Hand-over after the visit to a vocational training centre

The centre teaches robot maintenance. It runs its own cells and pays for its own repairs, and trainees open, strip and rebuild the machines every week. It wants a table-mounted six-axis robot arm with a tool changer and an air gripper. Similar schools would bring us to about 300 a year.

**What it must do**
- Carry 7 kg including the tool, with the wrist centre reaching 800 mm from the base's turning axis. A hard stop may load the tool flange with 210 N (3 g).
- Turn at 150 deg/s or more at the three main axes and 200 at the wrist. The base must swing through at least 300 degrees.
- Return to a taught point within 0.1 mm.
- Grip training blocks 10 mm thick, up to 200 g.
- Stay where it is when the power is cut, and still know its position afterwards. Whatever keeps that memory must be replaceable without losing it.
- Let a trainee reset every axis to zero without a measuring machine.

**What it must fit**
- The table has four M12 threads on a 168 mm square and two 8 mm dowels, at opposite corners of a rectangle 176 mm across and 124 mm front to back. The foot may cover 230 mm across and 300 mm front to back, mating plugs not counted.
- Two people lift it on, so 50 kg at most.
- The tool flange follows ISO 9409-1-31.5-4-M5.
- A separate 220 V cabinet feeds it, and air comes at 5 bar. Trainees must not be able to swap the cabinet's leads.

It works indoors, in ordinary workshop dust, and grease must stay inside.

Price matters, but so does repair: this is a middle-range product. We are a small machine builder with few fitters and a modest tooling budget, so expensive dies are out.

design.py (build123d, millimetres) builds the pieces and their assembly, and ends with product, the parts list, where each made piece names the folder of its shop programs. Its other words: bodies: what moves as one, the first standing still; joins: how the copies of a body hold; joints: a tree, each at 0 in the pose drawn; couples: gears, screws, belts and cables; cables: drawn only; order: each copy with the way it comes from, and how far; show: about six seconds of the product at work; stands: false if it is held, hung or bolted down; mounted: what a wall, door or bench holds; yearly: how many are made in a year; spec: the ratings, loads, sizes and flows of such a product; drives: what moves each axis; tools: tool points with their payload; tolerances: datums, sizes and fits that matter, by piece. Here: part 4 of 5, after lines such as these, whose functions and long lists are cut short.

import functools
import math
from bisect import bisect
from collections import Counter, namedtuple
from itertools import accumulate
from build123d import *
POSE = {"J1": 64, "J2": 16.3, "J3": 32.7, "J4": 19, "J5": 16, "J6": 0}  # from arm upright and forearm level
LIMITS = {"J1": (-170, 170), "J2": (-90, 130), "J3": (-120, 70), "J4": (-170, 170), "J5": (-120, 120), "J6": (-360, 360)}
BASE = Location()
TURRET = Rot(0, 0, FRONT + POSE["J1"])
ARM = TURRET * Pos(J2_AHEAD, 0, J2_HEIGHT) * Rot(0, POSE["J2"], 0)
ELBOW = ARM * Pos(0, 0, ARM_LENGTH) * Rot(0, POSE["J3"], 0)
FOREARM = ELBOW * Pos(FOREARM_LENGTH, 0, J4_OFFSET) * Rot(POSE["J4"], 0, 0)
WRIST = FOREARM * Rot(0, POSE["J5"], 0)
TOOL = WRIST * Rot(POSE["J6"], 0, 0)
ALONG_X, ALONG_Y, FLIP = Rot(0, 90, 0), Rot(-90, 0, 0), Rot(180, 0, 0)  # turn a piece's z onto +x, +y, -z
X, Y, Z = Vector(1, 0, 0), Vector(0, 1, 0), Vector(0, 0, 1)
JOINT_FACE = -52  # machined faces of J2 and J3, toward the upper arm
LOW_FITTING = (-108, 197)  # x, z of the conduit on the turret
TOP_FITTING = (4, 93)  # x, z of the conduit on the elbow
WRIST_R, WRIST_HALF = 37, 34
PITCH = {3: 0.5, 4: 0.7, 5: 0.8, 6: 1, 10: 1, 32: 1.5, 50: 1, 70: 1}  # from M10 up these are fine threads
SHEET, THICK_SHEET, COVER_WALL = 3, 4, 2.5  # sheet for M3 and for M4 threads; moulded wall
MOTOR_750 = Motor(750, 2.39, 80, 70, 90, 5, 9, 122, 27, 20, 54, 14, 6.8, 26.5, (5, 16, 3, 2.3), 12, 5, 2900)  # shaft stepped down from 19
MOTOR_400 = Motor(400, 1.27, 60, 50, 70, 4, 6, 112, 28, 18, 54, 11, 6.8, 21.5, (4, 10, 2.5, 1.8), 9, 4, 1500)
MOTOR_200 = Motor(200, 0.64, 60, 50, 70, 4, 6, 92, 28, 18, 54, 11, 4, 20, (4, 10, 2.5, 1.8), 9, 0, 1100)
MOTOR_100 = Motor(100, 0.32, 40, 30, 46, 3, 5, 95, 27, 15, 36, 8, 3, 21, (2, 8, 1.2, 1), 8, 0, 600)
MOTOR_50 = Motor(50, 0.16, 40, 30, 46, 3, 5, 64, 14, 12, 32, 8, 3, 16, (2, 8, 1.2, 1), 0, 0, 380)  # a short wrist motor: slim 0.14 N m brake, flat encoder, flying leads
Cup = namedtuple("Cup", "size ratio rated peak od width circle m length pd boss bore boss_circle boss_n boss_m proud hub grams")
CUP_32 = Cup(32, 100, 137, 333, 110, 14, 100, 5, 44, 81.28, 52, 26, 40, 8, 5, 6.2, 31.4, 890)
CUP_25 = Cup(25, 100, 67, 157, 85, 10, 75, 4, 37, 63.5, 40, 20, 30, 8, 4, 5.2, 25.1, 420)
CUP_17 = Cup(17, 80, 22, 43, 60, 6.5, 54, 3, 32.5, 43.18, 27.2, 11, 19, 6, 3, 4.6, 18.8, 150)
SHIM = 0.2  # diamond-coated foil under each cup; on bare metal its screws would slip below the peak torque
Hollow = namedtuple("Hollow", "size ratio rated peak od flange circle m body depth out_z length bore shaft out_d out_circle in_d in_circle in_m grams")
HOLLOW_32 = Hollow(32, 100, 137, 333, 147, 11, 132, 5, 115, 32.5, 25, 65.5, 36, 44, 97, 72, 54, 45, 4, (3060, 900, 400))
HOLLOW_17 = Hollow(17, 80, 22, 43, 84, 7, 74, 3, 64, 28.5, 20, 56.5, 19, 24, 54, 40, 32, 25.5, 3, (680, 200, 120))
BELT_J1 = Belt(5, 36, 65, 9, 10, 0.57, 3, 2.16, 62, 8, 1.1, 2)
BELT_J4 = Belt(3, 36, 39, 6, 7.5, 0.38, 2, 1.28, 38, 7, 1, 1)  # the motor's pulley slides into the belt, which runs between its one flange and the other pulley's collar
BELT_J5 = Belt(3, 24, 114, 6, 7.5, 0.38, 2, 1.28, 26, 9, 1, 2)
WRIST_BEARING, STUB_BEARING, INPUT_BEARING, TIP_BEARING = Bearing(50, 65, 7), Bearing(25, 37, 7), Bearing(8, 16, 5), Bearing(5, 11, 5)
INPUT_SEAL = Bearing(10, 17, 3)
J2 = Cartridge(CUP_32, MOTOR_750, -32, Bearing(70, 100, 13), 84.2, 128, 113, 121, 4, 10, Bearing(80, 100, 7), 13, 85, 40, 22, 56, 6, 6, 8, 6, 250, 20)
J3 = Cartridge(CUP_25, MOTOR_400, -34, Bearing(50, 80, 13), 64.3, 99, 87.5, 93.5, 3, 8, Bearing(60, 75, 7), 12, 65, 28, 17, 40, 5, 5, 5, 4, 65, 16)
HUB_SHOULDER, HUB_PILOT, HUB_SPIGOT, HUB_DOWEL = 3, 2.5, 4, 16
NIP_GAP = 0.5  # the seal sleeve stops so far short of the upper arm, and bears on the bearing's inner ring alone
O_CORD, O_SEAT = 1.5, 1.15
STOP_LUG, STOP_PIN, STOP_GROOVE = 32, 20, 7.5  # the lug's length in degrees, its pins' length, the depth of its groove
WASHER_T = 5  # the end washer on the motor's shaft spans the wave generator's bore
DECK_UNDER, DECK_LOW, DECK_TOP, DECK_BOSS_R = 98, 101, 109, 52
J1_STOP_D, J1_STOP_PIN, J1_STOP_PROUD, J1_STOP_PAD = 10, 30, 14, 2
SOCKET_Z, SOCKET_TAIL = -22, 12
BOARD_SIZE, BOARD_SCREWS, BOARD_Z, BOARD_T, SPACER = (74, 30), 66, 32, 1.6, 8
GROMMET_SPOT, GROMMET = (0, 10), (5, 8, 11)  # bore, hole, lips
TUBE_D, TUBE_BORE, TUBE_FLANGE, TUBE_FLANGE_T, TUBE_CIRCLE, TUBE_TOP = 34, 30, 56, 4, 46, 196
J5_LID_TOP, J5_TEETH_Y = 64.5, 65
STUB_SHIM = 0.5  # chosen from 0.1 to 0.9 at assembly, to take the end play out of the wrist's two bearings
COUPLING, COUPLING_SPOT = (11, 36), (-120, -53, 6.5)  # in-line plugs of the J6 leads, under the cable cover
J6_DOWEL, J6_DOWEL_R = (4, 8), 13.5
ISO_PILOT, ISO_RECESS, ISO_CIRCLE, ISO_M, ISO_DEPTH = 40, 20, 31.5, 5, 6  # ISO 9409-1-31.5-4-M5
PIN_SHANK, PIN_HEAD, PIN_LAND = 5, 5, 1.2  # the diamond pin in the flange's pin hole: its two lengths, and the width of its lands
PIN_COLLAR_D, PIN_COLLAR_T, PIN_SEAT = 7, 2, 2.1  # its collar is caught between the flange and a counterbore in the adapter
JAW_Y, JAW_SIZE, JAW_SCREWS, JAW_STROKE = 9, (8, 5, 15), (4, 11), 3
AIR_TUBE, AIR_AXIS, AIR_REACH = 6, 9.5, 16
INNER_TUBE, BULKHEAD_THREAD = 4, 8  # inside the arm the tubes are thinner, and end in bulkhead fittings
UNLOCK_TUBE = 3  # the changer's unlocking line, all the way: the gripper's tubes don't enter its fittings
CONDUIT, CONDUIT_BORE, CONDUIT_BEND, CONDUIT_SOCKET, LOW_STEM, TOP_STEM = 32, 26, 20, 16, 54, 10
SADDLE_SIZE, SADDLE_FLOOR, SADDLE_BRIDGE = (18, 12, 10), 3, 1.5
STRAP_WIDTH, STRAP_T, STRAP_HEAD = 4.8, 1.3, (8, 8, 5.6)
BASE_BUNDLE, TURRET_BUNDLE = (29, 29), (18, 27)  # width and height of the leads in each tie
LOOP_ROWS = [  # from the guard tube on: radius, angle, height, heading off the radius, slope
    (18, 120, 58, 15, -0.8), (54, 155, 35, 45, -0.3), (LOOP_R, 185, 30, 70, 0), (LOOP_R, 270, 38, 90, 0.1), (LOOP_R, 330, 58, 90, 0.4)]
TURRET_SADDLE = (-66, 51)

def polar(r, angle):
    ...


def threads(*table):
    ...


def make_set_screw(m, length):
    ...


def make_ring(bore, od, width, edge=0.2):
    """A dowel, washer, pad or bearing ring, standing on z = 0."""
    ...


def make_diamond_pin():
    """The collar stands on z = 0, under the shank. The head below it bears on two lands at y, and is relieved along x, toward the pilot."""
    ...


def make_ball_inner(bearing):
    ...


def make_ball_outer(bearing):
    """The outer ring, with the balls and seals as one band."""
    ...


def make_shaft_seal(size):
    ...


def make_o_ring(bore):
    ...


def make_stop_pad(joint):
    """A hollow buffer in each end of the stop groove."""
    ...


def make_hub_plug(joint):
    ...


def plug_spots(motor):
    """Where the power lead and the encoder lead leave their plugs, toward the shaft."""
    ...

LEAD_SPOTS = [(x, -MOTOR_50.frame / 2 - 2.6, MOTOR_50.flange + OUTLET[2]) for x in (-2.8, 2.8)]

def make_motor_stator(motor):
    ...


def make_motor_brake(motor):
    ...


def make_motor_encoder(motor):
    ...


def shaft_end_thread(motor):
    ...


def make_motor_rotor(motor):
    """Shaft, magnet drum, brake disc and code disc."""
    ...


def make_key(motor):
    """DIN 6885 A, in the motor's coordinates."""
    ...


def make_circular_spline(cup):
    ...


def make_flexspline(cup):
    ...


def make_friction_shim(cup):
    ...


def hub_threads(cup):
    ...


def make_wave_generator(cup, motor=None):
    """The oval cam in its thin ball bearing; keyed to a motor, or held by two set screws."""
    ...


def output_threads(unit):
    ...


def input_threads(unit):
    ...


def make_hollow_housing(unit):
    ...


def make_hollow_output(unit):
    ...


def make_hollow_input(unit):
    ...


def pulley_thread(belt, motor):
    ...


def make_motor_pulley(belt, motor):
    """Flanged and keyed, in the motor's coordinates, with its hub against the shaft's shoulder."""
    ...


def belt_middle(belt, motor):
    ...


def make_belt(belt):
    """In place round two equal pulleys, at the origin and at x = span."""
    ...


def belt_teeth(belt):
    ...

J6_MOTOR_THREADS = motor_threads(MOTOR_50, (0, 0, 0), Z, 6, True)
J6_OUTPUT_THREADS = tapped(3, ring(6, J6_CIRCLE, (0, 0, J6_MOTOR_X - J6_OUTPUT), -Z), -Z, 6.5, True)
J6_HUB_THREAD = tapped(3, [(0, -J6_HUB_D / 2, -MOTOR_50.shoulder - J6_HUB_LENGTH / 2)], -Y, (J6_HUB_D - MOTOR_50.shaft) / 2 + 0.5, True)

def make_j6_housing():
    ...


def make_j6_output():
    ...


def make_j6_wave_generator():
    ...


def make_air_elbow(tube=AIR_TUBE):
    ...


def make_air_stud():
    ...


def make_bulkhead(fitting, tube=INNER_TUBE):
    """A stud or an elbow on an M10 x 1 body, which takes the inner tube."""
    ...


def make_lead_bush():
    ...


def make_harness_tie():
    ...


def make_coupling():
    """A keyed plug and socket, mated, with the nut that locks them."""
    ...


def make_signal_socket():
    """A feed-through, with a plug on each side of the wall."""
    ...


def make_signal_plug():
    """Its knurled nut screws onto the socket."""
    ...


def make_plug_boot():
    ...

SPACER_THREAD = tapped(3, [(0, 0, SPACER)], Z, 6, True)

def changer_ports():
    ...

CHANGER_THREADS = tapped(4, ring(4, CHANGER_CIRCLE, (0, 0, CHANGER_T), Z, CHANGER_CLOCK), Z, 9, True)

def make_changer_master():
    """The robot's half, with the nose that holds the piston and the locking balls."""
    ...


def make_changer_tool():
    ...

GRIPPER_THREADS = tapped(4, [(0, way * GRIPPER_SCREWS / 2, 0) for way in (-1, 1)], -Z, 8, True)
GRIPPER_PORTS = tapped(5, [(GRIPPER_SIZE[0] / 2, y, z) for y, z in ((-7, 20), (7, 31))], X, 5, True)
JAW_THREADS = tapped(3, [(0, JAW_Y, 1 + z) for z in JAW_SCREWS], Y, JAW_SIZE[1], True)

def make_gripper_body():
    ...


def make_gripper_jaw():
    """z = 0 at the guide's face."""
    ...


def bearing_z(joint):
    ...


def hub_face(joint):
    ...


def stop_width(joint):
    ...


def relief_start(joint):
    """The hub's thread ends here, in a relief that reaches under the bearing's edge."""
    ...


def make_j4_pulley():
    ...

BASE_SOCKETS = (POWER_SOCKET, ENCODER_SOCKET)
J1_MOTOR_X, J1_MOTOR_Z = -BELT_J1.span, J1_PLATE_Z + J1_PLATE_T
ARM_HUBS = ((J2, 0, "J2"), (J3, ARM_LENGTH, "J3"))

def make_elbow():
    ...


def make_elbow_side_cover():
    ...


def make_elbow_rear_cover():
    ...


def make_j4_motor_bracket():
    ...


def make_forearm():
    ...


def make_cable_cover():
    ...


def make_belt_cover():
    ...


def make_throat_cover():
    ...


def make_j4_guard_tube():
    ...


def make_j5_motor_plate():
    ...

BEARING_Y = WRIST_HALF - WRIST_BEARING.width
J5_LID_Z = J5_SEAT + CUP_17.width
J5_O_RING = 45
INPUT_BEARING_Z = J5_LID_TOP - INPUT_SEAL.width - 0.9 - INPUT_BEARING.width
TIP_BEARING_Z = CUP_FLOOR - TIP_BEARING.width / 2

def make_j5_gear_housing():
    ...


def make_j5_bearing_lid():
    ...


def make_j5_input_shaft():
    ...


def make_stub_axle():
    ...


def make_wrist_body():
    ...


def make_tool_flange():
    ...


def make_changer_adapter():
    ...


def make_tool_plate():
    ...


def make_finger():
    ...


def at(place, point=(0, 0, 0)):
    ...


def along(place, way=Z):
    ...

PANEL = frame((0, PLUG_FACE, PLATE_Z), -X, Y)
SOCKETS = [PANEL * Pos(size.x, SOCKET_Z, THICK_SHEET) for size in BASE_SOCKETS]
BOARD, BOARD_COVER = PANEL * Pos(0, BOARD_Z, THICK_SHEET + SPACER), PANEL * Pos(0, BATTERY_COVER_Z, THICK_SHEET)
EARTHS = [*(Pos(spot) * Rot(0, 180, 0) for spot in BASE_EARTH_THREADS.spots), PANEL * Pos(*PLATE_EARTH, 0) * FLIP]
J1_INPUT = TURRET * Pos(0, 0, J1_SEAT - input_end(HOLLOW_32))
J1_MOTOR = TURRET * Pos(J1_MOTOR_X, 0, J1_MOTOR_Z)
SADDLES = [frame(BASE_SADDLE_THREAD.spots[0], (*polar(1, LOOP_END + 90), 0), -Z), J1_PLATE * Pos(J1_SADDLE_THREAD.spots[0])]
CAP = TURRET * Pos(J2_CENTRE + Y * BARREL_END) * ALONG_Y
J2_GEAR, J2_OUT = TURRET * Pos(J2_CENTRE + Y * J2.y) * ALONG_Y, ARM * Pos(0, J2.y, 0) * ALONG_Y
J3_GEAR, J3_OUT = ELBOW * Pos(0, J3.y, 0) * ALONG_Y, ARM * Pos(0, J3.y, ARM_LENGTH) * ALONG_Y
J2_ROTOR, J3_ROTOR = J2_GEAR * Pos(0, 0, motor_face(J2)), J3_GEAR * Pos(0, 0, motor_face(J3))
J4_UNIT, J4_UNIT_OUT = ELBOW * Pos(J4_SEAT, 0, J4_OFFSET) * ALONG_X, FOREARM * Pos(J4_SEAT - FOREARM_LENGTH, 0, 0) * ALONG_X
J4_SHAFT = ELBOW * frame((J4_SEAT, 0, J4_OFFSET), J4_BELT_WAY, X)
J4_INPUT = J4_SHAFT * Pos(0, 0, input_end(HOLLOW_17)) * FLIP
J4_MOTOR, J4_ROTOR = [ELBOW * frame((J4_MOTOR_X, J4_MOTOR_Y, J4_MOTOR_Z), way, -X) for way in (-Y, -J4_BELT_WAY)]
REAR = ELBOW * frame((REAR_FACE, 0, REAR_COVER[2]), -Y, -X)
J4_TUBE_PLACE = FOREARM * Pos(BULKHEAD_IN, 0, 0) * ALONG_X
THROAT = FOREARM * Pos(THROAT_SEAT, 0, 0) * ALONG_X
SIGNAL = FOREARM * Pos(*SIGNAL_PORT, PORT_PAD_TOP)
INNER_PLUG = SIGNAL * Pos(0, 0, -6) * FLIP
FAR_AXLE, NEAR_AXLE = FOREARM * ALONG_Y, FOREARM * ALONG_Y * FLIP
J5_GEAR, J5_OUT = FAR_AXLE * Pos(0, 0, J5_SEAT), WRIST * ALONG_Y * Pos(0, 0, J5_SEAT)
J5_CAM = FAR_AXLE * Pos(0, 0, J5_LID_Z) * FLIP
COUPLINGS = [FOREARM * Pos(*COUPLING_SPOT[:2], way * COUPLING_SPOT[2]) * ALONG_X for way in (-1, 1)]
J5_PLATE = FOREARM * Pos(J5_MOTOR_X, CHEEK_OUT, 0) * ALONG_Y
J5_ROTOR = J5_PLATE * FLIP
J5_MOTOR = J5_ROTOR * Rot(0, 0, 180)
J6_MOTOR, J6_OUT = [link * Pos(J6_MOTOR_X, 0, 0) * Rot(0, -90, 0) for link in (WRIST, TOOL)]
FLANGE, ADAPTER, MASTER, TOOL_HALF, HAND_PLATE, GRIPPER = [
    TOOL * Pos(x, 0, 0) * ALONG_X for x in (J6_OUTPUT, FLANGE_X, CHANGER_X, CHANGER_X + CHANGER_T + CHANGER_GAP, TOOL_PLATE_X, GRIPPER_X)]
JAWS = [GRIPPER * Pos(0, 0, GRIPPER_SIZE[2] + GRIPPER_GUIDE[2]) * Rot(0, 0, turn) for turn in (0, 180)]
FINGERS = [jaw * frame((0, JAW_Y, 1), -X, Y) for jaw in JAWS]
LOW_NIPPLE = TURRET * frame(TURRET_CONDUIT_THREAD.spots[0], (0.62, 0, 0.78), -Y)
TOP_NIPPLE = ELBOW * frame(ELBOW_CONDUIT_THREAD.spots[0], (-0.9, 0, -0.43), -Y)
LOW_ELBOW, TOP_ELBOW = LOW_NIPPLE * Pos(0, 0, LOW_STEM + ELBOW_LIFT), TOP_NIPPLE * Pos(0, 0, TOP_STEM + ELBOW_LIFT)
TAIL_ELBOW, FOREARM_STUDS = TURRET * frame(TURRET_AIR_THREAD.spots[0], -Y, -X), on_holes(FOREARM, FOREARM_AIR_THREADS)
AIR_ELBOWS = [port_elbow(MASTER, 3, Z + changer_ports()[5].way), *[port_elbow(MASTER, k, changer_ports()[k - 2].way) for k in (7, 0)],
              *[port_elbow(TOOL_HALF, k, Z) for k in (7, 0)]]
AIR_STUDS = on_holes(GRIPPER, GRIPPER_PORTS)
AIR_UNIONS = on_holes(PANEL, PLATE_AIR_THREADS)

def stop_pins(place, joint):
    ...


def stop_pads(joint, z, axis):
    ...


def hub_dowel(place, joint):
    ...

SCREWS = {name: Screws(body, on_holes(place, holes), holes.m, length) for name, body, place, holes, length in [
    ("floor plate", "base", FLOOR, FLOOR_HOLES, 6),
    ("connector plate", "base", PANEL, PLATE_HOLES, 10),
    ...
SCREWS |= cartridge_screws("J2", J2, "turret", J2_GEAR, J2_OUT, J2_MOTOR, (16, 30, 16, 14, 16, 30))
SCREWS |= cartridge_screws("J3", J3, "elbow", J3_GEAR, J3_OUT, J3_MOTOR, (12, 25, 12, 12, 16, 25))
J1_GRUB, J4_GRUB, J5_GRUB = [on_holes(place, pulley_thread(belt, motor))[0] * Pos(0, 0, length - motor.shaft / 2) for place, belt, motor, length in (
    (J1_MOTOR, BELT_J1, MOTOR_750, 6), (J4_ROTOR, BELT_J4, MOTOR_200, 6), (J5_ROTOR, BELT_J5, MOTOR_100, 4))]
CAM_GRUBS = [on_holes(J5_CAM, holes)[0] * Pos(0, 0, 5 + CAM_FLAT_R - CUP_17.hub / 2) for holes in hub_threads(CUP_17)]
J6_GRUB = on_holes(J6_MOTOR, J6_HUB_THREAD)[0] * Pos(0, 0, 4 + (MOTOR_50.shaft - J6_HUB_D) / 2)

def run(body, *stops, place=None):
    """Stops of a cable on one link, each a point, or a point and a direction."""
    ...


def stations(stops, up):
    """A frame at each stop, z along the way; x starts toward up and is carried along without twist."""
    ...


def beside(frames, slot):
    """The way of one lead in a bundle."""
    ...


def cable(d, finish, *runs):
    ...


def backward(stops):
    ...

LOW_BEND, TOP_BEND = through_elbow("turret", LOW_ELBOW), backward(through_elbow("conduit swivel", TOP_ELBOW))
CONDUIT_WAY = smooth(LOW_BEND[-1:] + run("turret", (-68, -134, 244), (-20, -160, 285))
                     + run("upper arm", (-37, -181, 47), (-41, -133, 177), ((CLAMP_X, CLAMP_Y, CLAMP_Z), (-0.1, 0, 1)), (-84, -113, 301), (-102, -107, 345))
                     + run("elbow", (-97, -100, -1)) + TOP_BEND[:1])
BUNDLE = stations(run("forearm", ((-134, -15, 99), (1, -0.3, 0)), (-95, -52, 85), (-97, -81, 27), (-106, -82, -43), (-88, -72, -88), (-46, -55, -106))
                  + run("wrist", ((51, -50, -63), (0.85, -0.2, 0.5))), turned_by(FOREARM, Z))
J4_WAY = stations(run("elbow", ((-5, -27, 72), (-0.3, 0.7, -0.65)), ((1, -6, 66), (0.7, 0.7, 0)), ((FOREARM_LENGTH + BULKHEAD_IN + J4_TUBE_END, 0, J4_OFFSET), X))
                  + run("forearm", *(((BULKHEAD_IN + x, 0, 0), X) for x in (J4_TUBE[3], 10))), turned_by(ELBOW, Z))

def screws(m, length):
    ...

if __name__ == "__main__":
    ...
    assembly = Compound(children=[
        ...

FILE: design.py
        J3_OUT * Pos(0, 0, hub_face(J3) - HUB_SPIGOT) * make_hub_plug(J3),  # J3 hub plug-1
        hub_dowel(J3_OUT, J3) * make_ring(0, J3.dowel, HUB_DOWEL),  # J3 dowel-1
        *[place * make_ring(0, J3.stop_d, STOP_PIN) for place in stop_pins(J3_GEAR, J3)],  # J3 stop pin
        *[place * make_stop_pad(J3) for place in stop_pads(*ARM_HUBS[1])],  # J3 stop pad

        ELBOW * make_elbow(),  # Elbow-1
        ELBOW * make_elbow_side_cover(),  # Elbow side cover-1
        REAR * make_elbow_rear_cover(),  # Elbow rear cover-1
        J4_UNIT * make_hollow_housing(HOLLOW_17),  # J4 reducer housing-1
        J4_UNIT_OUT * make_hollow_output(HOLLOW_17),  # J4 reducer output-1
        J4_SHAFT * make_hollow_input(HOLLOW_17),  # J4 reducer input-1
        J4_INPUT * make_j4_pulley(),  # J4 input pulley-1
        J4_ROTOR * Pos(0, 0, belt_middle(BELT_J4, MOTOR_200)) * make_belt(BELT_J4),  # J4 belt-1
        ELBOW * make_j4_motor_bracket(),  # J4 motor bracket-1
        J4_MOTOR * make_motor_stator(MOTOR_200),  # J4 stator-1
        J4_ROTOR * make_motor_rotor(MOTOR_200),  # J4 rotor-1
        J4_MOTOR * make_motor_brake(MOTOR_200),  # J4 brake-1
        J4_MOTOR * make_motor_encoder(MOTOR_200),  # J4 encoder-1
        J4_ROTOR * make_key(MOTOR_200),  # J4 key-1
        J4_ROTOR * make_motor_pulley(BELT_J4, MOTOR_200),  # J4 motor pulley-1

        FOREARM * make_forearm(),  # Forearm-1
        FOREARM * make_cable_cover(),  # Cable cover-1
        FOREARM * make_belt_cover(),  # Belt cover-1
        THROAT * make_throat_cover(),  # Throat cover-1
        J4_TUBE_PLACE * make_j4_guard_tube(),  # J4 guard tube-1
        J4_WAY[-1][1].location * make_harness_tie(),  # Harness tie-1
        SIGNAL * make_signal_socket(),  # Signal socket-1
        SIGNAL * make_signal_plug(),  # Signal plug-1
        SIGNAL * Pos(0, 0, 24) * make_plug_boot(),  # Plug boot-1
        INNER_PLUG * make_signal_plug(),  # Tool lead plug-1
        COUPLINGS[0] * make_coupling(),  # J6 power coupling-1
        COUPLINGS[1] * make_coupling(),  # J6 encoder coupling-1
        J5_PLATE * make_j5_motor_plate(),  # J5 motor plate-1
        J5_MOTOR * make_motor_stator(MOTOR_100),  # J5 stator-1
        J5_ROTOR * make_motor_rotor(MOTOR_100),  # J5 rotor-1
        J5_MOTOR * make_motor_brake(MOTOR_100),  # J5 brake-1
        J5_MOTOR * make_motor_encoder(MOTOR_100),  # J5 encoder-1
        J5_ROTOR * make_key(MOTOR_100),  # J5 key-1
        J5_ROTOR * make_motor_pulley(BELT_J5, MOTOR_100),  # J5 motor pulley-1
        J5_GRUB * make_set_screw(3, 4),  # Set screw M3x4-1
        *[place * make_set_screw(3, 5) for place in CAM_GRUBS],  # Set screw M3x5
        J5_ROTOR * Pos(0, 0, belt_middle(BELT_J5, MOTOR_100)) * make_belt(BELT_J5),  # J5 belt-1
        FAR_AXLE * make_j5_gear_housing(),  # J5 gear housing-1
        FAR_AXLE * make_j5_bearing_lid(),  # J5 bearing lid-1
        FAR_AXLE * make_j5_input_shaft(),  # J5 input shaft-1
        FAR_AXLE * Pos(0, 0, J5_LID_Z + O_SEAT / 2) * make_o_ring(J5_O_RING),  # J5 O-ring-1
        FAR_AXLE * Pos(0, 0, J5_LID_TOP) * FLIP * make_shaft_seal(INPUT_SEAL),  # J5 lip seal-1
        J5_GEAR * make_circular_spline(CUP_17),  # J5 circular spline-1
        J5_OUT * make_flexspline(CUP_17),  # J5 flexspline-1
        J5_OUT * make_friction_shim(CUP_17),  # J5 friction shim-1
        J5_CAM * make_wave_generator(CUP_17),  # J5 wave generator-1
        FAR_AXLE * Pos(0, 0, J5_LID_Z) * make_ring(INPUT_BEARING.bore + 0.05, 10.5, INPUT_BEARING_Z - J5_LID_Z),  # J5 spacer ring-1
        FAR_AXLE * Pos(0, 0, INPUT_BEARING_Z) * make_ball_inner(INPUT_BEARING),  # Input bearing inner ring-1
        FAR_AXLE * Pos(0, 0, INPUT_BEARING_Z) * make_ball_outer(INPUT_BEARING),  # Input bearing outer ring-1
        FAR_AXLE * Pos(0, 0, TIP_BEARING_Z) * make_ball_inner(TIP_BEARING),  # Tip bearing inner ring-1
        FAR_AXLE * Pos(0, 0, TIP_BEARING_Z) * make_ball_outer(TIP_BEARING),  # Tip bearing outer ring-1
        FAR_AXLE * Pos(0, 0, BEARING_Y) * make_ball_inner(WRIST_BEARING),  # Wrist bearing inner ring-1
        FAR_AXLE * Pos(0, 0, BEARING_Y) * make_ball_outer(WRIST_BEARING),  # Wrist bearing outer ring-1
        NEAR_AXLE * Pos(0, 0, BEARING_Y) * make_ball_inner(STUB_BEARING),  # Stub bearing inner ring-1
        NEAR_AXLE * Pos(0, 0, BEARING_Y) * make_ball_outer(STUB_BEARING),  # Stub bearing outer ring-1
        NEAR_AXLE * make_stub_axle(),  # Stub axle-1
        NEAR_AXLE * Pos(0, 0, WRIST_HALF) * make_ring(STUB_BEARING.bore + 0.1, 29, STUB_SHIM, 0.05),  # Stub shim-1
        NEAR_AXLE * make_lead_bush(),  # Lead bush-1

        WRIST * make_wrist_body(),  # Wrist body-1
        J6_MOTOR * make_motor_stator(MOTOR_50),  # J6 stator-1
        J6_MOTOR * make_motor_rotor(MOTOR_50),  # J6 rotor-1
        J6_MOTOR * make_motor_brake(MOTOR_50),  # J6 brake-1
        J6_MOTOR * make_motor_encoder(MOTOR_50),  # J6 encoder-1
        J6_MOTOR * make_key(MOTOR_50),  # J6 key-1
        J6_MOTOR * make_j6_housing(),  # J6 reducer housing-1
        J6_MOTOR * make_j6_wave_generator(),  # J6 wave generator-1
        J6_GRUB * make_set_screw(3, 4),  # Set screw M3x4-2
        J6_OUT * make_j6_output(),  # J6 reducer output-1
        FLANGE * Pos(0, J6_DOWEL_R, -J6_DOWEL[1] / 2) * make_ring(0, *J6_DOWEL),  # J6 dowel-1
        FLANGE * make_tool_flange(),  # Tool flange-1

        ADAPTER * Pos(ISO_CIRCLE / 2, 0, PIN_SEAT - PIN_COLLAR_T) * make_diamond_pin(),  # Flange dowel-1
        ADAPTER * make_changer_adapter(),  # Changer adapter-1
        MASTER * make_changer_master(),  # Changer robot half-1
        TOOL_HALF * make_changer_tool(),  # Changer tool half-1
        HAND_PLATE * make_tool_plate(),  # Tool plate-1
        GRIPPER * make_gripper_body(),  # Gripper body-1
        *[place * make_gripper_jaw() for place in JAWS],  # Gripper jaw
        *[place * make_finger() for place in FINGERS],  # Finger
        TAIL_ELBOW * make_bulkhead(lambda: make_air_elbow(UNLOCK_TUBE), UNLOCK_TUBE),  # Bulkhead elbow-1
        *[place * make_bulkhead(make_air_stud) for place in FOREARM_STUDS],  # Bulkhead stud
        AIR_ELBOWS[0] * make_air_elbow(UNLOCK_TUBE),  # Unlock elbow-1
        *[place * make_air_elbow() for place in AIR_ELBOWS[1:]],  # Air elbow
        *[place * make_air_stud() for place in AIR_STUDS],  # Air stud

        *screws(3, 6),  # Screw M3x6
        *screws(3, 8),  # Screw M3x8
        *screws(3, 10),  # Screw M3x10
        *screws(3, 12),  # Screw M3x12
        *screws(3, 14),  # Screw M3x14
        *screws(3, 16),  # Screw M3x16
        *screws(3, 25),  # Screw M3x25
        *screws(4, 6),  # Screw M4x6
        *screws(4, 10),  # Screw M4x10
        *screws(4, 12),  # Screw M4x12
        *screws(4, 16),  # Screw M4x16
        *screws(4, 20),  # Screw M4x20
        *screws(4, 25),  # Screw M4x25
        *screws(4, 30),  # Screw M4x30
        *screws(5, 10),  # Screw M5x10
        *screws(5, 14),  # Screw M5x14
        *screws(5, 16),  # Screw M5x16
        *screws(5, 20),  # Screw M5x20
        *screws(5, 25),  # Screw M5x25
        *screws(5, 30),  # Screw M5x30
        *screws(6, 25),  # Screw M6x25
    ])


# ---------------------------------------------------------------- pieces
WHITE, STEEL, BRIGHT, BLACK, PAD_COLOUR = "white paint", "steel", "aluminium", "black plastic", "#c8a03c plastic"
CAST, BAR, PLATE, SHAFT_STEEL = "aluminium A356", "aluminium 6061-T6", "mild steel S235", "steel C45"
MADE = [
    (CAST, WHITE, "Base, Turret, Upper arm, Arm cover, Elbow, Forearm"),
    ("ABS", WHITE, "Hood, Shoulder cap, Elbow side cover, Cable cover, Belt cover, Battery cover"),
    (BAR, WHITE, "Wrist body"),
    ("aluminium 5052-H32", WHITE, "Elbow rear cover, Throat cover"),
    (BAR, BRIGHT, "J1 input pulley, J2 gear housing, J2 retainer, J2 motor adapter, J3 gear housing, J3 retainer, J3 motor adapter, J4 input pulley, J4 guard tube, "
                  "J5 gear housing, J5 bearing lid, Stub axle, Changer adapter, Tool plate, Finger"),
    (SHAFT_STEEL, STEEL, "J2 output hub, J2 seal sleeve, J3 output hub, J3 seal sleeve, J5 input shaft"),
    (SHAFT_STEEL, "blackened steel", "Tool flange"),
    (PLATE, "zinc steel", "Floor plate, Connector plate, J1 motor plate, J4 motor bracket, J5 motor plate"),
    ("acetal (POM)", "white plastic", "J1 guard tube"),
    ("FR4", "green plastic", "Battery board"),
]
MOTORS = {"J1": MOTOR_750, "J2": MOTOR_750, "J3": MOTOR_400, "J4": MOTOR_200, "J5": MOTOR_100, "J6": MOTOR_50}
J6_GEAR = namedtuple("Gear", "size ratio rated peak")(14, 50, 5.4, 18)
GEARS = {"J1": HOLLOW_32, "J2": CUP_32, "J3": CUP_25, "J4": HOLLOW_17, "J5": CUP_17, "J6": J6_GEAR}
BELTS = {"J1": BELT_J1, "J4": BELT_J4, "J5": BELT_J5}
CARTRIDGES = {"J2": J2, "J3": J3}
MOTOR_RPM, EFFICIENCY = 3000, 0.68  # of a strain wave gear with its belt; the motors peak at 3.5 times their rated torque


def bought(name, material, finish, grams, *holes, **more):
    return {"bought": name, "material": material, "finish": finish, "grams": round(grams, 1), **({"threads": threads(*holes)} if holes else {}), **more}


def stud(d, length):
    return {"male": True, "d": d, "pitch": PITCH[d], "from": [0, 0, 0], "to": [0, 0, -length]}


pieces = {name: {"folder": name.lower().replace(" ", "_"), "material": material, "finish": finish} for material, finish, names in MADE for name in names.split(", ")}
for axis, motor in MOTORS.items():
    name = f"AC servo motor {motor.watts} W, {motor.torque} N m, {MOTOR_RPM} rpm, 220 V, oil seal, 24 V brake, 23-bit absolute encoder that reads the winding's thermistor"
    pieces[f"{axis} stator"] = bought(name, STEEL, "black paint", motor.grams * 0.56)
    pieces[f"{axis} rotor"] = bought(name, STEEL, STEEL, motor.grams * 0.24, *([shaft_end_thread(motor)] if motor.end_m else []))
    pieces[f"{axis} encoder"] = bought(name, "aluminium", "#b0201c paint", motor.frame ** 2 * 0.008)
    pieces[f"{axis} brake"] = bought(name, STEEL, "dark grey paint", motor.grams * 0.18)
    width, length = motor.key[:2]
    pieces[f"{axis} key"] = bought(f"motor shaft key {width} x {width} x {length}, round ends (DIN 6885 A)", STEEL, STEEL, width * width * length * 0.0075)
for axis, gear in GEARS.items():
    rating = f"{gear.size}, {gear.ratio} to 1, {gear.rated} N m"
    if isinstance(gear, Hollow):
        name = f"strain wave reducer, hollow unit {rating}, bore {gear.bore}"
        for part, grams, holes in zip(("housing", "output", "input"), gear.grams, ([], [output_threads(gear)], [input_threads(gear)])):
            pieces[f"{axis} reducer {part}"] = bought(name, STEEL, STEEL, grams, *holes)
    elif isinstance(gear, Cup):
        name = f"strain wave reducer, cup component set {rating}"
        pieces[f"{axis} friction shim"] = bought(f"diamond-coated friction shim {gear.bore} x {gear.boss} x {SHIM} for a size {gear.size} cup", STEEL, STEEL, 0.0008 * gear.boss ** 2)
        pieces[f"{axis} circular spline"] = bought(name, STEEL, STEEL, 0.5 * gear.grams)
        pieces[f"{axis} flexspline"] = bought(name, STEEL, STEEL, 0.2 * gear.grams)
        pieces[f"{axis} wave generator"] = bought(name, STEEL, STEEL, 0.3 * gear.grams, *([] if axis in CARTRIDGES else hub_threads(gear)))
    else:
        name = f"strain wave reducer, square-flange unit {rating}, crossed roller output for 41 N m of tilt"
        pieces["J6 reducer housing"] = bought(name, STEEL, WHITE, 330, J6_MOTOR_THREADS)
        pieces["J6 reducer output"] = bought(name, STEEL, STEEL, 140, J6_OUTPUT_THREADS)
        pieces["J6 wave generator"] = bought(name, STEEL, STEEL, 35, J6_HUB_THREAD)
for (axis, belt), grams in zip(BELTS.items(), (95, 30, 14)):
    teeth = belt_teeth(belt)
    pieces[f"{axis} belt"] = bought(f"timing belt round-tooth {belt.pitch} mm, {belt.width} wide, endless, {teeth * belt.pitch} long, {teeth} teeth",
                                    "rubber", "black rubber", 0.0005 * teeth * belt.pitch ** 2 * belt.width, flexible=True)
    pieces[f"{axis} motor pulley"] = bought(f"timing pulley HTD {belt.pitch}M, {belt.teeth} teeth, bore {MOTORS[axis].shaft} with keyway", "aluminium", BRIGHT, grams,
                                            pulley_thread(belt, MOTORS[axis]))
for (axis, joint), rating, grams in zip(CARTRIDGES.items(), (27.7, 20.9), ((200, 150), (157, 113))):
    for part, weight in zip(("outer", "inner"), grams):
        pieces[f"{axis} bearing {part} ring"] = bought("crossed roller bearing {} x {} x {}, split outer ring, {} kN".format(*joint.bearing, rating), STEEL, STEEL, weight)
    pieces |= {
        f"{axis} lip seal": bought("rotary shaft seal {} x {} x {}, type A, nbr".format(*joint.seal), "rubber", "black rubber", 0.25 * joint.seal.od),
        f"{axis} O-ring": {"bought": f"ORING {joint.o_ring}x{O_CORD}"},
        f"{axis} shaft washer": bought(f"shaft end washer M{joint.motor.end_m}, {joint.washer} x {WASHER_T}, C45, zinc steel", STEEL, "zinc steel", 0.0057 * WASHER_T * joint.washer ** 2),
        f"{axis} hub plug": bought(f"sealing plug {joint.hub_bore}, nbr", "rubber", "black rubber", 2),
        f"{axis} dowel": {"bought": f"ISO2338 {joint.dowel}x{HUB_DOWEL}"},
        f"{axis} stop pad": bought(f"polyurethane buffer {joint.pad_bore} x {stop_width(joint):g} x {STOP_GROOVE}, 90 Shore A", "rubber", PAD_COLOUR, 0.006 * stop_width(joint) ** 2),
    }
    for part, male, start, end in (("output hub", True, hub_face(joint), relief_start(joint)), ("seal sleeve", False, hub_face(joint) + NIP_GAP, bearing_z(joint))):
        pieces[f"{axis} {part}"]["threads"] = [{"male": male, "d": joint.bearing.bore, "pitch": PITCH[joint.bearing.bore], "from": [0, 0, start], "to": [0, 0, end]}]
for axis, d, length in (("J1", J1_STOP_D, J1_STOP_PIN), *((axis, joint.stop_d, STOP_PIN) for axis, joint in CARTRIDGES.items())):
    pieces[f"{axis} stop pin"] = bought(f"hardened dowel pin {d} m6 x {length}, steel, ISO 8734", STEEL, STEEL, 0.0062 * d * d * length)
for part in ("inner ring", "outer ring"):
    pieces |= {
        f"Wrist bearing {part}": bought("thin section bearing 50 x 65 x 7, radial, sealed, 6.1 kN", STEEL, STEEL, 25),
        f"Stub bearing {part}": {"bought": "BEARING 6805"}, f"Input bearing {part}": {"bought": "BEARING 688"}, f"Tip bearing {part}": {"bought": "BEARING 685"},
    }
PLUG_THREAD = {"d": 8, "pitch": 1, "from": [0, 0, 5], "to": [0, 0, 11]}
SWIVEL = "swivel elbow fitting M32 x 1.5 for 32 mm corrugated conduit, polyamide"
CHANGER, AIR_GRIPPER = "pneumatic tool changer 76 mm, 10 kg, spring-locked balls, 6 air passages", "parallel gripper, double-acting air cylinder, bore 16, stroke 6, 34 N at 5 bar"
pieces |= {
    "J5 spacer ring": bought("bearing spacer washer 8 x 10.5 x 1, steel", STEEL, STEEL, 0.3),
    "J5 O-ring": {"bought": f"ORING {J5_O_RING}x{O_CORD}"},
    "J5 lip seal": bought("rotary shaft seal {} x {} x {}, type A, nbr".format(*INPUT_SEAL), "rubber", "black rubber", 1),
    "Stub shim": bought(f"precision shim ring {STUB_BEARING.bore} x 29 x {STUB_SHIM}, steel", STEEL, STEEL, 0.7),
    "J1 stop pad": bought(f"polyurethane bush {J1_STOP_D} x {J1_STOP_D + 2 * J1_STOP_PAD} x {J1_STOP_PROUD - 0.5}, 90 Shore A", "rubber", PAD_COLOUR, 1.3),
    "J6 dowel": {"bought": "ISO2338 {}x{}".format(*J6_DOWEL)},
    "Flange dowel": bought(f"diamond locating pin, head {ISO_M} g6 x {PIN_HEAD}, collar {PIN_COLLAR_D} x {PIN_COLLAR_T}, press-in shank {ISO_M} m6 x {PIN_SHANK}, hardened steel", STEEL, STEEL, 1.9),
    "Base socket": bought("keyed circular socket MIL-DTL-26482 24-31, square flange, 31 crimp contacts, 250 V 13 A", "aluminium", "zinc steel", 70),
    "Encoder socket": bought("keyed circular socket MIL-DTL-26482 18-32, square flange, 32 crimp contacts, 30 V 7.5 A", "aluminium", "zinc steel", 40),
    "J6 power coupling": bought("in-line circular plug and socket 11 mm, key A, 6 contacts, 250 V 2 A", "brass", "nickel", 14),
    "J6 encoder coupling": bought("in-line circular plug and socket 11 mm, key B, 7 contacts, 30 V 1 A", "brass", "nickel", 14),
    "Grommet": bought("rubber grommet, bore {}, hole {}, for a 4 mm plate".format(*GROMMET), "rubber", "black rubber", 0.5),
    "Air union": bought("push-in bulkhead union M10 x 1, 4 mm tube, 10 bar", "brass", "nickel", 12, threads=[stud(10, 13)]),
    "Unlock union": bought(f"push-in bulkhead union M10 x 1, {UNLOCK_TUBE} mm tube, 10 bar", "brass", "nickel", 12, threads=[stud(10, 13)]),
    "Air elbow": bought("compact push-in elbow M5 for 6 mm tube, 10 bar", "brass", "nickel", 7, threads=[stud(5, 4)]),
    "Unlock elbow": bought(f"compact push-in elbow M5 for {UNLOCK_TUBE} mm tube, 10 bar", "brass", "nickel", 7, threads=[stud(5, 4)]),
    "Air stud": bought("compact push-in stud M5 for 6 mm tube, 10 bar", "brass", "nickel", 5, threads=[stud(5, 4)]),
    **{f"Bulkhead {kind}": bought(f"push-in bulkhead {kind} M10 x 1, {tubes} tube, 10 bar", "brass", finish, 10, threads=[stud(10, BULKHEAD_THREAD)])
       for kind, tubes, finish in (("elbow", f"{UNLOCK_TUBE} mm", "nickel"), ("stud", "4 mm to 6 mm", "brass"))},
    "Spacer": bought(f"brass board pillar M3, {SPACER} high, with a {THICK_SHEET} mm stud", "brass", "brass", 1.6, threads=[stud(3, THICK_SHEET), *threads(SPACER_THREAD)]),
    "Earth lug": bought("angled earth ring terminal M4, 1.5 mm2", "copper", "tin", 1),
    "Earth washer": bought("spring lock washer M4, DIN 127 B, 4.1 x 7.6 x 0.9", STEEL, "zinc steel", 0.2),
    "Signal socket": bought("M8 panel feed-through on M10 x 1, 4 contacts, 30 V 3 A", "brass", "nickel", 10,
                            threads=[stud(10, 11), {"male": True, **PLUG_THREAD}, {"male": True, **PLUG_THREAD, "from": [0, 0, -11], "to": [0, 0, -17]}]),
    "Tool lead plug": bought("M8 cable plug, 4 contacts, 30 V 3 A", "brass", "nickel", 9, threads=[{"male": False, **PLUG_THREAD}]),
    "Signal plug": bought("M8 cable plug with boot, 4 contacts, 30 V 3 A", "brass", "nickel", 9, threads=[{"male": False, **PLUG_THREAD}]),
    "Plug boot": bought("M8 cable plug with boot, 4 contacts, 30 V 3 A", "rubber", "black rubber", 1),
    "Long conduit nipple": bought(SWIVEL, "PA6", BLACK, 38, threads=[stud(CONDUIT, 8)]),
    "Short conduit nipple": bought(SWIVEL, "PA6", BLACK, 14, threads=[stud(CONDUIT, 8)]),
    "Conduit elbow": bought(SWIVEL, "PA6", BLACK, 28),
    "Lead bush": bought("nylon snap bush for an 18 mm hole, 19 mm grip", "PA6", "white plastic", 1.3),
    "Harness tie": bought("nylon cable tie 3.6 wide, cut to length", "PA6", BLACK, 0.3, flexible=True),
    "Harness saddle": bought("nylon screw-down saddle for cable ties, {} x {} x {}, M4".format(*SADDLE_SIZE), "PA6", BLACK, 1.8),
    **{f"{link} harness tie": bought(f"nylon cable tie {STRAP_WIDTH} wide, 220 N, cut to length", "PA6", BLACK, 1.1, flexible=True) for link in ("Base", "Turret")},
    "Conduit clamp": bought("sliding conduit holder 32 mm, bell-mouthed, polyamide", "PA6", BLACK, 24),
    "Changer robot half": bought(CHANGER, "aluminium", "#6b6252 paint", 260, *changer_ports()),
    "Changer tool half": bought(CHANGER, "aluminium", "#6b6252 paint", 150, CHANGER_THREADS, *changer_ports()),
    "Gripper body": bought(AIR_GRIPPER, "aluminium", BRIGHT, 95, GRIPPER_THREADS, GRIPPER_PORTS),
    "Gripper jaw": bought(AIR_GRIPPER, STEEL, STEEL, 10, JAW_THREADS),
    **{f"Set screw {size}": {"bought": f"ISO4026 {size}"} for size in ("M3x4", "M3x5", "M4x6")},
}
SCREW_NAMES, counted = {}, Counter()
for name, group in SCREWS.items():
    size = f"M{group.m}x{group.length}"
    pieces[f"Screw {size}"] = {"bought": f"ISO4762 {size}", "finish": "blackened steel"}
    SCREW_NAMES[name] = [f"Screw {size}-{counted[size] + k + 1}" for k in range(len(group.places))]
    counted[size] += len(group.places)


# ---------------------------------------------------------------- what moves as one
def copies(names, axis=""):
    """Copies from a list in words; without a number it is the first copy."""
    return [f"{axis} {name}".strip() + ("" if name[-1].isdigit() and name[-2] == "-" else "-1") for name in names.split(", ")]


def motor_case(axis):
    return copies("stator, brake, encoder", axis)


CARTRIDGE_FIXED = "gear housing, retainer, motor adapter, bearing outer ring, lip seal, O-ring, circular spline, stop pin-1, stop pin-2"
CARTRIDGE_OUT = "output hub, seal sleeve, bearing inner ring, friction shim, flexspline, hub plug, dowel, stop pad-1, stop pad-2"
bodies = {
    "base": copies("Base, J1 reducer output"),
    "turret": copies("Turret, Hood, Shoulder cap, J1 stop pin, J1 stop pad, J1 reducer housing, J1 belt, J1 motor plate, Long conduit nipple, Conduit elbow-1, Bulkhead elbow")
    + copies("Harness saddle-2, Turret harness tie") + motor_case("J1") + motor_case("J2") + copies(CARTRIDGE_FIXED, "J2"),
    "upper arm": copies("Upper arm, Arm cover, Conduit clamp") + copies(CARTRIDGE_OUT, "J2") + copies(CARTRIDGE_OUT, "J3"),
    "elbow": copies("Elbow, Elbow side cover, Elbow rear cover, J4 reducer housing, J4 belt, J4 motor bracket, Short conduit nipple")
    + motor_case("J3") + motor_case("J4") + copies(CARTRIDGE_FIXED, "J3"),
    "forearm": copies("Forearm, Cable cover, Belt cover, Throat cover, J4 reducer output, J4 guard tube, Harness tie, Signal socket, Signal plug, Plug boot, Bulkhead stud-1, Bulkhead stud-2, "
                      "Tool lead plug, J6 power coupling, J6 encoder coupling, Stub axle, Stub shim, Lead bush, Stub bearing inner ring, Wrist bearing inner ring, Input bearing outer ring")
    + motor_case("J5") + copies("motor plate, belt, gear housing, bearing lid, O-ring, lip seal, circular spline", "J5"),
    "wrist": copies("Wrist body, J5 friction shim, J5 flexspline, Wrist bearing outer ring, Stub bearing outer ring, Tip bearing outer ring, J6 reducer housing") + motor_case("J6"),
    "tool": copies("J6 reducer output, J6 dowel, Tool flange, Flange dowel, Changer adapter, Changer robot half, Changer tool half, Tool plate, Gripper body, Air stud-1, Air stud-2")
    + ["Unlock elbow-1"] + [f"Air elbow-{k}" for k in range(1, 5)],
    "left jaw": copies("Gripper jaw-1, Finger-1"),
    "right jaw": copies("Gripper jaw-2, Finger-2"),
    "conduit swivel": copies("Conduit elbow-2"),
    "J1 input": copies("reducer input, input pulley", "J1"),
    "J4 input": copies("reducer input, input pulley", "J4"),
    "J5 input": copies("J5 input shaft, J5 spacer ring, J5 wave generator, Input bearing inner ring, Tip bearing inner ring, Set screw M3x5-1, Set screw M3x5-2"),
    "J1 rotor": copies("J1 rotor, J1 key, J1 motor pulley, Set screw M4x6"),
    "J2 rotor": copies("rotor, key, wave generator, shaft washer", "J2"),
    "J3 rotor": copies("rotor, key, wave generator, shaft washer", "J3"),
    "J4 rotor": copies("J4 rotor, J4 key, J4 motor pulley, Set screw M4x6-2"),
    "J5 rotor": copies("J5 rotor, J5 key, J5 motor pulley, Set screw M3x4"),
    "J6 rotor": copies("J6 rotor, J6 key, J6 wave generator, Set screw M3x4-2"),
}
for name, group in SCREWS.items():
    bodies[group.body] += SCREW_NAMES[name]

PRESSED = [
    "Wrist bearing outer ring, Wrist body", "Stub bearing outer ring, Wrist body", "Tip bearing outer ring, Wrist body", "Input bearing outer ring, J5 bearing lid",
    "Input bearing inner ring, J5 input shaft", "Flange dowel, Changer adapter", "J1 stop pin, Turret", "J1 stop pad, J1 stop pin",
    "J4 guard tube, Forearm", "J5 lip seal, J5 bearing lid", "J6 dowel, J6 reducer output",
    *(f"{axis} {a}, {axis} {b}" for axis in CARTRIDGES
      for a, b in (("lip seal", "retainer"), ("stop pin-1", "gear housing"), ("stop pin-2", "gear housing"), ("dowel", "output hub"), ("hub plug", "output hub"))),
]
# The seal sleeves and all screws but the earth screws go in with medium thread locker, and the metal joints round the grease get flange sealant
joins = [[*copies(pair), "press"] for pair in PRESSED] + [
    *([f"{axis} stop pad-{k}", "Upper arm-1", "glue"] for axis in CARTRIDGES for k in (1, 2)),
    ["Lead bush-1", "Stub axle-1", "snap"],
    ["Base harness tie-1", "Harness saddle-1", "tie"], ["Turret harness tie-1", "Harness saddle-2", "tie"],
    ["Changer tool half-1", "Changer robot half-1", "snap"],  # a sprung piston drives the balls out under the lip, and air unlocks them
]


# ---------------------------------------------------------------- joints and drives
def hinge(name, on, place, way=Z, moves=None, **more):
    return {"name": name, "type": "hinge", "on": on, "moves": moves or name, "at": at(place), "axis": along(place, way), **more}


AXES = [("J1", "base", "turret", TURRET, Z), ("J2", "turret", "upper arm", ARM, Y), ("J3", "upper arm", "elbow", ELBOW, Y),
        ("J4", "elbow", "forearm", FOREARM, X), ("J5", "forearm", "wrist", WRIST, Y), ("J6", "wrist", "tool", TOOL, X)]

# The lower conduit elbow swivels like the upper one, which turns clear of the upper arm as J3 rises
joints = [
    *(hinge(name, on, place, way, moves, range=[round(end - POSE[name], 1) for end in LIMITS[name]]) for name, on, moves, place, way in AXES),
    hinge("J1 input", "turret", J1_INPUT), hinge("J1 rotor", "turret", J1_MOTOR), hinge("J2 rotor", "turret", J2_ROTOR), hinge("J3 rotor", "elbow", J3_ROTOR),
    hinge("J4 input", "elbow", J4_SHAFT), hinge("J4 rotor", "elbow", J4_ROTOR, -Z), hinge("J5 input", "forearm", J5_GEAR), hinge("J5 rotor", "forearm", J5_PLATE),
    hinge("J6 rotor", "wrist", J6_MOTOR, -Z), hinge("conduit swivel", "elbow", TOP_ELBOW, slack=True),
    *({"name": name, "type": "slide", "on": "tool", "moves": name, "at": at(jaw), "axis": along(jaw, Y), "range": [-JAW_STROKE, 0]} for name, jaw in zip(("left jaw", "right jaw"), JAWS)),
]
# The flexspline turns against the wave generator; at J1 and J3 it is the motor's own link that moves
REDUCERS = [("J1", "input", 1, "reducer input, reducer output"), ("J2", "rotor", -1, "wave generator, flexspline"), ("J3", "rotor", 1, "wave generator, flexspline"),
            ("J4", "input", -1, "reducer input, reducer output"), ("J5", "input", -1, "wave generator, flexspline"), ("J6", "rotor", -1, "wave generator, reducer output")]
couples = [{"follows": f"{axis} {shaft}", "drive": axis, "ratio": way * GEARS[axis].ratio, "between": copies(pair, axis), "unit": True} for axis, shaft, way, pair in REDUCERS]
couples += [{"follows": f"{axis} rotor", "drive": f"{axis} input", "between": copies(f"motor pulley, {wheel}", axis), "belt": f"{axis} belt-1"}
            for axis, wheel in (("J1", "input pulley"), ("J4", "input pulley"), ("J5", "input shaft"))]
drives = [{"joint": axis, "by": copies("stator, rotor", axis), "rated": min(gear.rated, round(EFFICIENCY * MOTORS[axis].torque * gear.ratio, 1)),
           "peak": gear.peak, "speed": 6 * MOTOR_RPM / gear.ratio, "brake": True} for axis, gear in GEARS.items()]
# One piston moves both jaws together, with 34 N shut and 45 N open
drives += [{"joint": name, "by": ["Gripper body-1", f"Gripper jaw-{k}"], "rated": 34, "peak": 45, "speed": 30} for k, name in ((1, "left jaw"), (2, "right jaw"))]


# ---------------------------------------------------------------- order of assembly
def put(names, place=BASE, way=Z, travel=60, axis=""):
    return {"put": [names] if names[0] == "@" else copies(names, axis), "from": along(place, way), "travel": travel}


def fasten(*sets):
    return [{"put": SCREW_NAMES[name], "from": along(SCREWS[name].places[0]), "travel": SCREWS[name].length + 10} for name in sets]


def first(names, axis=""):
    return {"put": copies(names, axis)}


def group(name, *steps):
    return {"group": name, "steps": list(steps)}


def moved(name, place, *moves):
    return {"put": [name], "path": [[round(v * Vector(move).length, 3) for v in along(place, move)] for move in moves]}


def keyed_motor(axis, rotor):
    return [{"put": motor_case(axis) + [f"{axis} rotor-1"]}, put("key", rotor, Y, 10, axis)]


def belted_motor(axis, rotor, holder, grub, grub_place, *more):
    return group(f"{axis} drive", *keyed_motor(axis, rotor), put(holder, rotor, -Z, 40, axis), *fasten(f"{axis} motor"), put("motor pulley", rotor, -Z, 30, axis), put(grub, grub_place, Z, 10), *more)


def cartridge(axis, gear, rotor):
    above, below = [lambda names, travel=60, way=way: put(names, gear, way, travel, axis) for way in (Z, -Z)]
    return group(
        f"{axis} cartridge", first("gear housing", axis), below("stop pin-1, stop pin-2"), below("bearing outer ring, bearing inner ring"),
        group(f"{axis} pinned hub", first("output hub", axis), below("dowel")), put(f"@{axis} pinned hub", gear), below("seal sleeve"),
        group(f"{axis} seal carrier", first("retainer", axis), below("lip seal")), put(f"@{axis} seal carrier", gear, -Z), *fasten(f"{axis} retainer"),
        above("friction shim"), above("flexspline"), *fasten(f"{axis} cup"), above("circular spline"), above("wave generator"), above("O-ring"), above("motor adapter"), *fasten(f"{axis} ring"),
        group(f"{axis} motor", *keyed_motor(axis, rotor)), put(f"@{axis} motor", gear), *fasten(f"{axis} motor"),
        below("shaft washer", 80), *fasten(f"{axis} shaft"), below("hub plug"))


def hollow_gear(axis, pulley):
    return group(f"{axis} gear", first("reducer housing, reducer output, reducer input", axis), put("input pulley", pulley, Z, 20, axis), *fasten(f"{axis} pulley"))


def wound(name):
    # An endless belt is slipped over the plain driven pulley, and tightened by the motor's slots
    return {"put": [name], "in_place": "wound"}


# The harness is made up on the connector plate, and pulled in from the base, plug by plug, before the covers go on.
# To change the J1 or J4 belt, the leads that pass through it are unplugged at their far ends and drawn back.
order = [
    first("Base"),
    group("turret", first("Turret"), hollow_gear("J1", J1_INPUT), put("@J1 gear", TURRET, -Z, 80), *fasten("J1 flange"), put("J1 stop pin", TURRET, -Z), put("J1 stop pad", TURRET, -Z)),
    put("@turret", travel=80), *fasten("J1 output"), put("J1 guard tube", BASE, -Z, 200), *fasten("J1 tube"),
    belted_motor("J1", J1_MOTOR, "motor plate", "Set screw M4x6", J1_GRUB, put("Harness saddle-2", SADDLES[1], Z, 130), *fasten("turret saddle")),
    put("@J1 drive", travel=200), wound("J1 belt-1"), *fasten("J1 plate"),
    cartridge("J2", J2_GEAR, J2_ROTOR), put("@J2 cartridge", TURRET, -Y, 200), *fasten("J2 mount"),
    group("upper arm", first("Upper arm"), put("J2 stop pad-1, J2 stop pad-2, J3 stop pad-1, J3 stop pad-2", ARM, Y)), put("@upper arm", ARM, -Y), *fasten("J2 hub"),
    group("elbow", first("Elbow"), cartridge("J3", J3_GEAR, J3_ROTOR), put("@J3 cartridge", ELBOW, -Y, 180), *fasten("J3 mount"),
          hollow_gear("J4", J4_INPUT), put("@J4 gear", ELBOW, X, 80), *fasten("J4 flange"),
          moved("J4 belt-1", ELBOW, -15 * X, 90 * Y), moved("J4 motor bracket-1", ELBOW, -4 * Z, 90 * Y),
          group("J4 motor", *keyed_motor("J4", J4_ROTOR), put("J4 motor pulley", J4_ROTOR, -Z, 30), put("Set screw M4x6-2", J4_GRUB, Z, 10)),
          put("@J4 motor", ELBOW, -X, 130), *fasten("J4 motor", "J4 bracket")),
    put("@elbow", ARM, Y), *fasten("J3 hub"), put("Arm cover", ARM, -Y), *fasten("arm cover"),
    group("forearm", first("Forearm"), put("J4 guard tube", FOREARM, X, 400)), put("@forearm", FOREARM, X, 100), *fasten("J4 output"), {"put": ["Harness tie-1"], "in_place": "tied"},
    put("Signal socket", SIGNAL), moved("Tool lead plug-1", FOREARM, -30 * Z, 70 * X, -90 * Y),
    put("Throat cover", FOREARM, X, 150), *fasten("throat"),
    belted_motor("J5", J5_ROTOR, "motor plate", "Set screw M3x4", J5_GRUB), put("@J5 drive", FOREARM, Y, 120),
    group("wrist", first("Wrist body"), put("Wrist bearing outer ring, Wrist bearing inner ring", WRIST, Y), put("Tip bearing outer ring, Tip bearing inner ring", WRIST, Y),
          put("Stub bearing outer ring, Stub bearing inner ring", WRIST, -Y),
          group("J6 drive", *keyed_motor("J6", J6_MOTOR), put("J6 wave generator", WRIST, X, 30), put("Set screw M3x4-2", J6_GRUB, Z, 10),
                put("reducer housing, reducer output", WRIST, X, 40, "J6"), *fasten("J6 motor")),
          put("@J6 drive", WRIST, X, 90), *fasten("J6 unit"), put("J6 dowel", TOOL, X), put("Tool flange", TOOL, X), *fasten("flange")),
    put("@wrist", FOREARM, X, 100), put("J5 gear housing", FOREARM, Y), *fasten("J5 housing"),
    group("stub axle", first("Stub axle"), put("Stub shim", FOREARM, Y)), put("@stub axle", FOREARM, -Y), *fasten("stub axle"), put("Lead bush", FOREARM, -Y),
    put("J5 friction shim", FOREARM, Y), put("J5 flexspline", FOREARM, Y), *fasten("J5 cup"), put("J5 circular spline", FOREARM, Y),
    group("J5 input", first("J5 bearing lid"), put("Input bearing outer ring, Input bearing inner ring", FOREARM, -Y), put("J5 lip seal", FOREARM, Y), put("J5 input shaft", FOREARM, Y),
          put("J5 O-ring", FOREARM, -Y), put("J5 spacer ring", FOREARM, -Y), put("J5 wave generator", FOREARM, -Y), *(put(f"Set screw M3x5-{k}", place, Z, 30) for k, place in enumerate(CAM_GRUBS, 1))),
    put("@J5 input", FOREARM, Y), *fasten("J5 lid"), wound("J5 belt-1"), *fasten("J5 plate"),
    put("Long conduit nipple, Conduit elbow-1", LOW_NIPPLE), put("Short conduit nipple, Conduit elbow-2", TOP_NIPPLE),
    put("Bulkhead elbow", TAIL_ELBOW, Z, 20), put("Bulkhead stud-1, Bulkhead stud-2", SIGNAL, Z, 20),
    put("Conduit clamp", ARM, -Y), *fasten("clamp"), put("Signal plug, Plug boot", SIGNAL), put("J6 power coupling, J6 encoder coupling", FOREARM, -Y),
    put("Harness saddle-1", SADDLES[0], Z, 110), *fasten("base saddle"),
    group("connector plate", first("Connector plate"), put("Base socket, Encoder socket", PANEL), *fasten("power socket", "encoder socket"),
          put("Air union-1, Air union-2, Unlock union", PANEL), put("Grommet", PANEL), put("Earth lug-4", EARTHS[-1]), put("Earth washer-4", EARTHS[-1]), *fasten("plate earth"),
          put("Spacer-1, Spacer-2", BOARD), put("Battery board", BOARD), *fasten("board")),
    put("@connector plate", PANEL), *fasten("connector plate"), put("Battery cover", PANEL), *fasten("battery cover"),
    put("Earth lug-1, Earth lug-2, Earth lug-3", BASE, -Z, 100), put("Earth washer-1, Earth washer-2, Earth washer-3", BASE, -Z, 100), *fasten("base earth"),
    {"put": copies("Base harness tie, Turret harness tie"), "in_place": "tied"},
    put("Floor plate", BASE, -Z), *fasten("floor plate"),
    put("Hood", TURRET, -X + Z, 200), *fasten("hood near", "hood far", "hood post"), put("Shoulder cap", CAP), *fasten("cap"),
    put("Elbow side cover", ELBOW, Y), *fasten("side cover"), put("Elbow rear cover", REAR), *fasten("rear cover"),
    put("Cable cover", FOREARM, -Y), *fasten("cable cover"), put("Belt cover", FOREARM, Y), *fasten("belt cover"),
    group("adapter", first("Changer adapter"), put("Flange dowel", TOOL, -X)), put("@adapter", TOOL, X), *fasten("adapter"), put("Changer robot half", TOOL, X), *fasten("changer"),
    group("tool", first("Gripper body, Gripper jaw-1, Gripper jaw-2"), put("Tool plate", TOOL, -X), *fasten("gripper"), put("Changer tool half", TOOL, -X), *fasten("tool plate"),
          put("Finger-1", FINGERS[0]), put("Finger-2", FINGERS[1]), *fasten("left finger", "right finger")),
    put("@tool", TOOL, X),
    put("Unlock elbow", AIR_ELBOWS[0], Z, 20), *(put(f"Air elbow-{k}", place, Z, 20) for k, place in enumerate(AIR_ELBOWS[1:], 1)), *(put(f"Air stud-{k}", place, Z, 20) for k, place in enumerate(AIR_STUDS, 1)),
]

# ---------------------------------------------------------------- cables
# The controller stands in a cabinet of its own and plugs into the two base sockets; its stop circuit cuts the drives and the brake rail.
#   220 V three-phase from six servo drivers, which trip on overload or a hot winding: J1, J2 4.2 A (14.7 peak) on 0.75 mm2; J3 2.8 A (9.8) and J4 1.6 A (5.6) on 0.5 mm2; J5 0.9 A (3.2) and J6 0.55 A (2) on 0.25 mm2
#   24 V from six brake relays: J1, J2 0.45 A, J3, J4 0.3 A, J5 0.25 A, J6 0.2 A; a 0.25 mm2 pair in each motor's power lead
#   5 V 0.15 A and a data pair from each driver to its encoder, which reports the winding's temperature too; encoder leads, three pairs of 0.14 mm2
#   3.6 V 60 uA from the battery board to the six encoders, which keep counting turns; the third pair of each encoder lead goes on in one sleeve to the board's 12-pin plug
#   24 V 0.5 A and two inputs from the I/O board to the socket on the forearm; tool lead
#   protective earth from the power socket to the base casting; from studs of their own there, a core in each power lead and a strap to the connector plate
#   air at 5 bar from valves outside the robot: two lines to the gripper, one that unlocks the changer
# Power socket, 13 A a contact: 18 phases, 12 brake cores and earth, 31 in all. Encoder socket: 24 for the encoders, 4 for the tool lead and the screens, 29 of its 32.
# Each motor has a screened power lead and encoder lead for torsion, with thin-wall ETFE cores and a plug at the far end. Those of J3 to J6 pass the J1 motor and go on in the conduit.
POWER, SIGNAL_LEAD, EARTH_LEAD, AIR = "orange rubber", "grey rubber", "green-yellow rubber", "#1e78e6 plastic"
POWER_LEAD, ENCODER_LEAD, TOOL_LEAD = {"J1": 7, "J2": 7, "J3": 6, "J4": 6, "J5": 5, "J6": 5}, 4.5, 4
SLOTS = {  # across the bundle: the power and encoder lead of each motor, the tool lead, and the three air tubes
    "J1": [(-3.7, 10.4), (3.6, 10.3)], "J2": [(3.5, -10.6), (-3.6, -10.3)], "J3": [(8.9, 3.7), (7.2, -1.5)], "J4": [(-5.4, -4.6), (-7.7, 0.3)],
    "J5": [(-2.2, 0.1), (0, -4.3)], "J6": [(-0.6, 5), (-5.5, 4.5)], "tool": [(2.5, 0)], "air": [(4.1, 5.6), (4.4, -5), (-10, 4.2)]}
J4_RING = 4.8
ROUND_J1_MOTOR = run("turret", ((0, 0, TUBE_TOP), Z), ((-15, 26, 233), (-0.5, 0.8, 0.3)), ((*TURRET_SADDLE, J1_MOTOR_Z + SADDLE_SIZE[2] + TURRET_BUNDLE[1] / 2), -X),
                     ((-102, 40, 231), (-0.7, -0.8, 0)), ((-116, -17, 197), (-0.2, -1, 0)), ((-116.5, -27, 197), (0.1, -1, -0.1)), ((LOW_FITTING[0], JOINT_FACE + 2, LOW_FITTING[1]), -Y))
BASE_LOOP = (run("base", ((0, 0, DECK_UNDER - TUBE_FLANGE_T), -Z), *(((*polar(r, angle), z), (*polar(1, angle + heading), slope)) for r, angle, z, heading, slope in LOOP_ROWS))
             + run("base", ((0, 0, SADDLE_SIZE[2] + BASE_BUNDLE[1] / 2), X), place=SADDLES[0]))
TO_TUBE_TOP = len(BASE_LOOP) + 1
TOP_MOUTH = run("elbow", ((TOP_FITTING[0], JOINT_FACE + 4, TOP_FITTING[1]), Y))
PAST_J1 = stations(backward(ROUND_J1_MOTOR) + BASE_LOOP, Z)[::-1]
IN_CONDUIT = stations(LOW_BEND[:-1] + CONDUIT_WAY + TOP_BEND[1:] + TOP_MOUTH, Z)


def past_j1(slot, count=None):
    return backward(beside(PAST_J1[::-1], slot))[:count]


def up_the_arm(name, k=0):
    u, v = SLOTS[name][k]
    return past_j1((u, v)) + beside(IN_CONDUIT, (u, -v))


def through_j4(k):
    """Seven leads in the J4 guard tube: one in the middle, six round it."""
    return beside(J4_WAY, polar(J4_RING if k else 0, 60 * k))


def from_socket(socket, k):
    return run("base", ((*polar(0.3 * BASE_SOCKETS[socket].shell, 45 * k), -SOCKET_TAIL), -Z), place=SOCKETS[socket])


def from_union(k):
    return run("base", ((0, 0, -13), -Z), place=AIR_UNIONS[k])


def to_lug(k):
    return run("base", ((0, 7.5, 9), -Z), place=EARTHS[k])


def lead(axis, k, *way):
    """k = 0 is the power lead, k = 1 the encoder's."""
    return cable((POWER_LEAD[axis], ENCODER_LEAD)[k], (POWER, SIGNAL_LEAD)[k], *way)


def motor_lead(axis, k, body, place, *way):
    return lead(axis, k, from_socket(k, int(axis[1])), *way, run(body, (plug_spots(MOTORS[axis])[k], Z), place=place))


def j6_leads(k):
    """From the base to a coupling, and the motor's own lead from there through the stub axle."""
    z, y = LEAD_SPOTS[k][:2]
    start, end = [run("forearm", ((0, 0, length), Z), place=COUPLINGS[k]) for length in (0, COUPLING[1])]
    return [lead("J6", k, from_socket(k, 6), up_the_arm("J6", k), through_j4(3 - k), run("forearm", ((-200, -16, 2 * z), (0.9, -0.4, 0)), ((-152, -40, 2 * z), (0.8, -0.6, 0))), start),
            lead("J6", k, end, run("forearm", ((-17.5, -56, z), X)), run("wrist", ((-2.5, -39, z), Y), ((12.5, y, z), X)), run("wrist", (LEAD_SPOTS[k], -Z), place=J6_MOTOR))]


def air_end(body, place, way):
    """A tube pushed into an elbow (way along x) or a stud (along z)."""
    return run(body, ((AIR_REACH, 0, AIR_AXIS) if way.X else (0, 0, AIR_REACH), way), place=place)


def in_bundle(k):
    return beside(BUNDLE, polar(0.58 * AIR_TUBE, (-120, 120, 0)[k]))


def tie(station, r, reach=0):
    """A cable tie round a bundle; with a reach, round the air tube beside it too."""
    body, plane = station
    far = reach + UNLOCK_TUBE / 2 + 1 if reach else r
    return cable(2, BLACK, run(body, ((far, 0, 0), Y), ((0, r, 0), -X), ((-r, 0, 0), -Y), ((0, -r, 0), X), ((far, 0, 0), Y), place=plane.location))
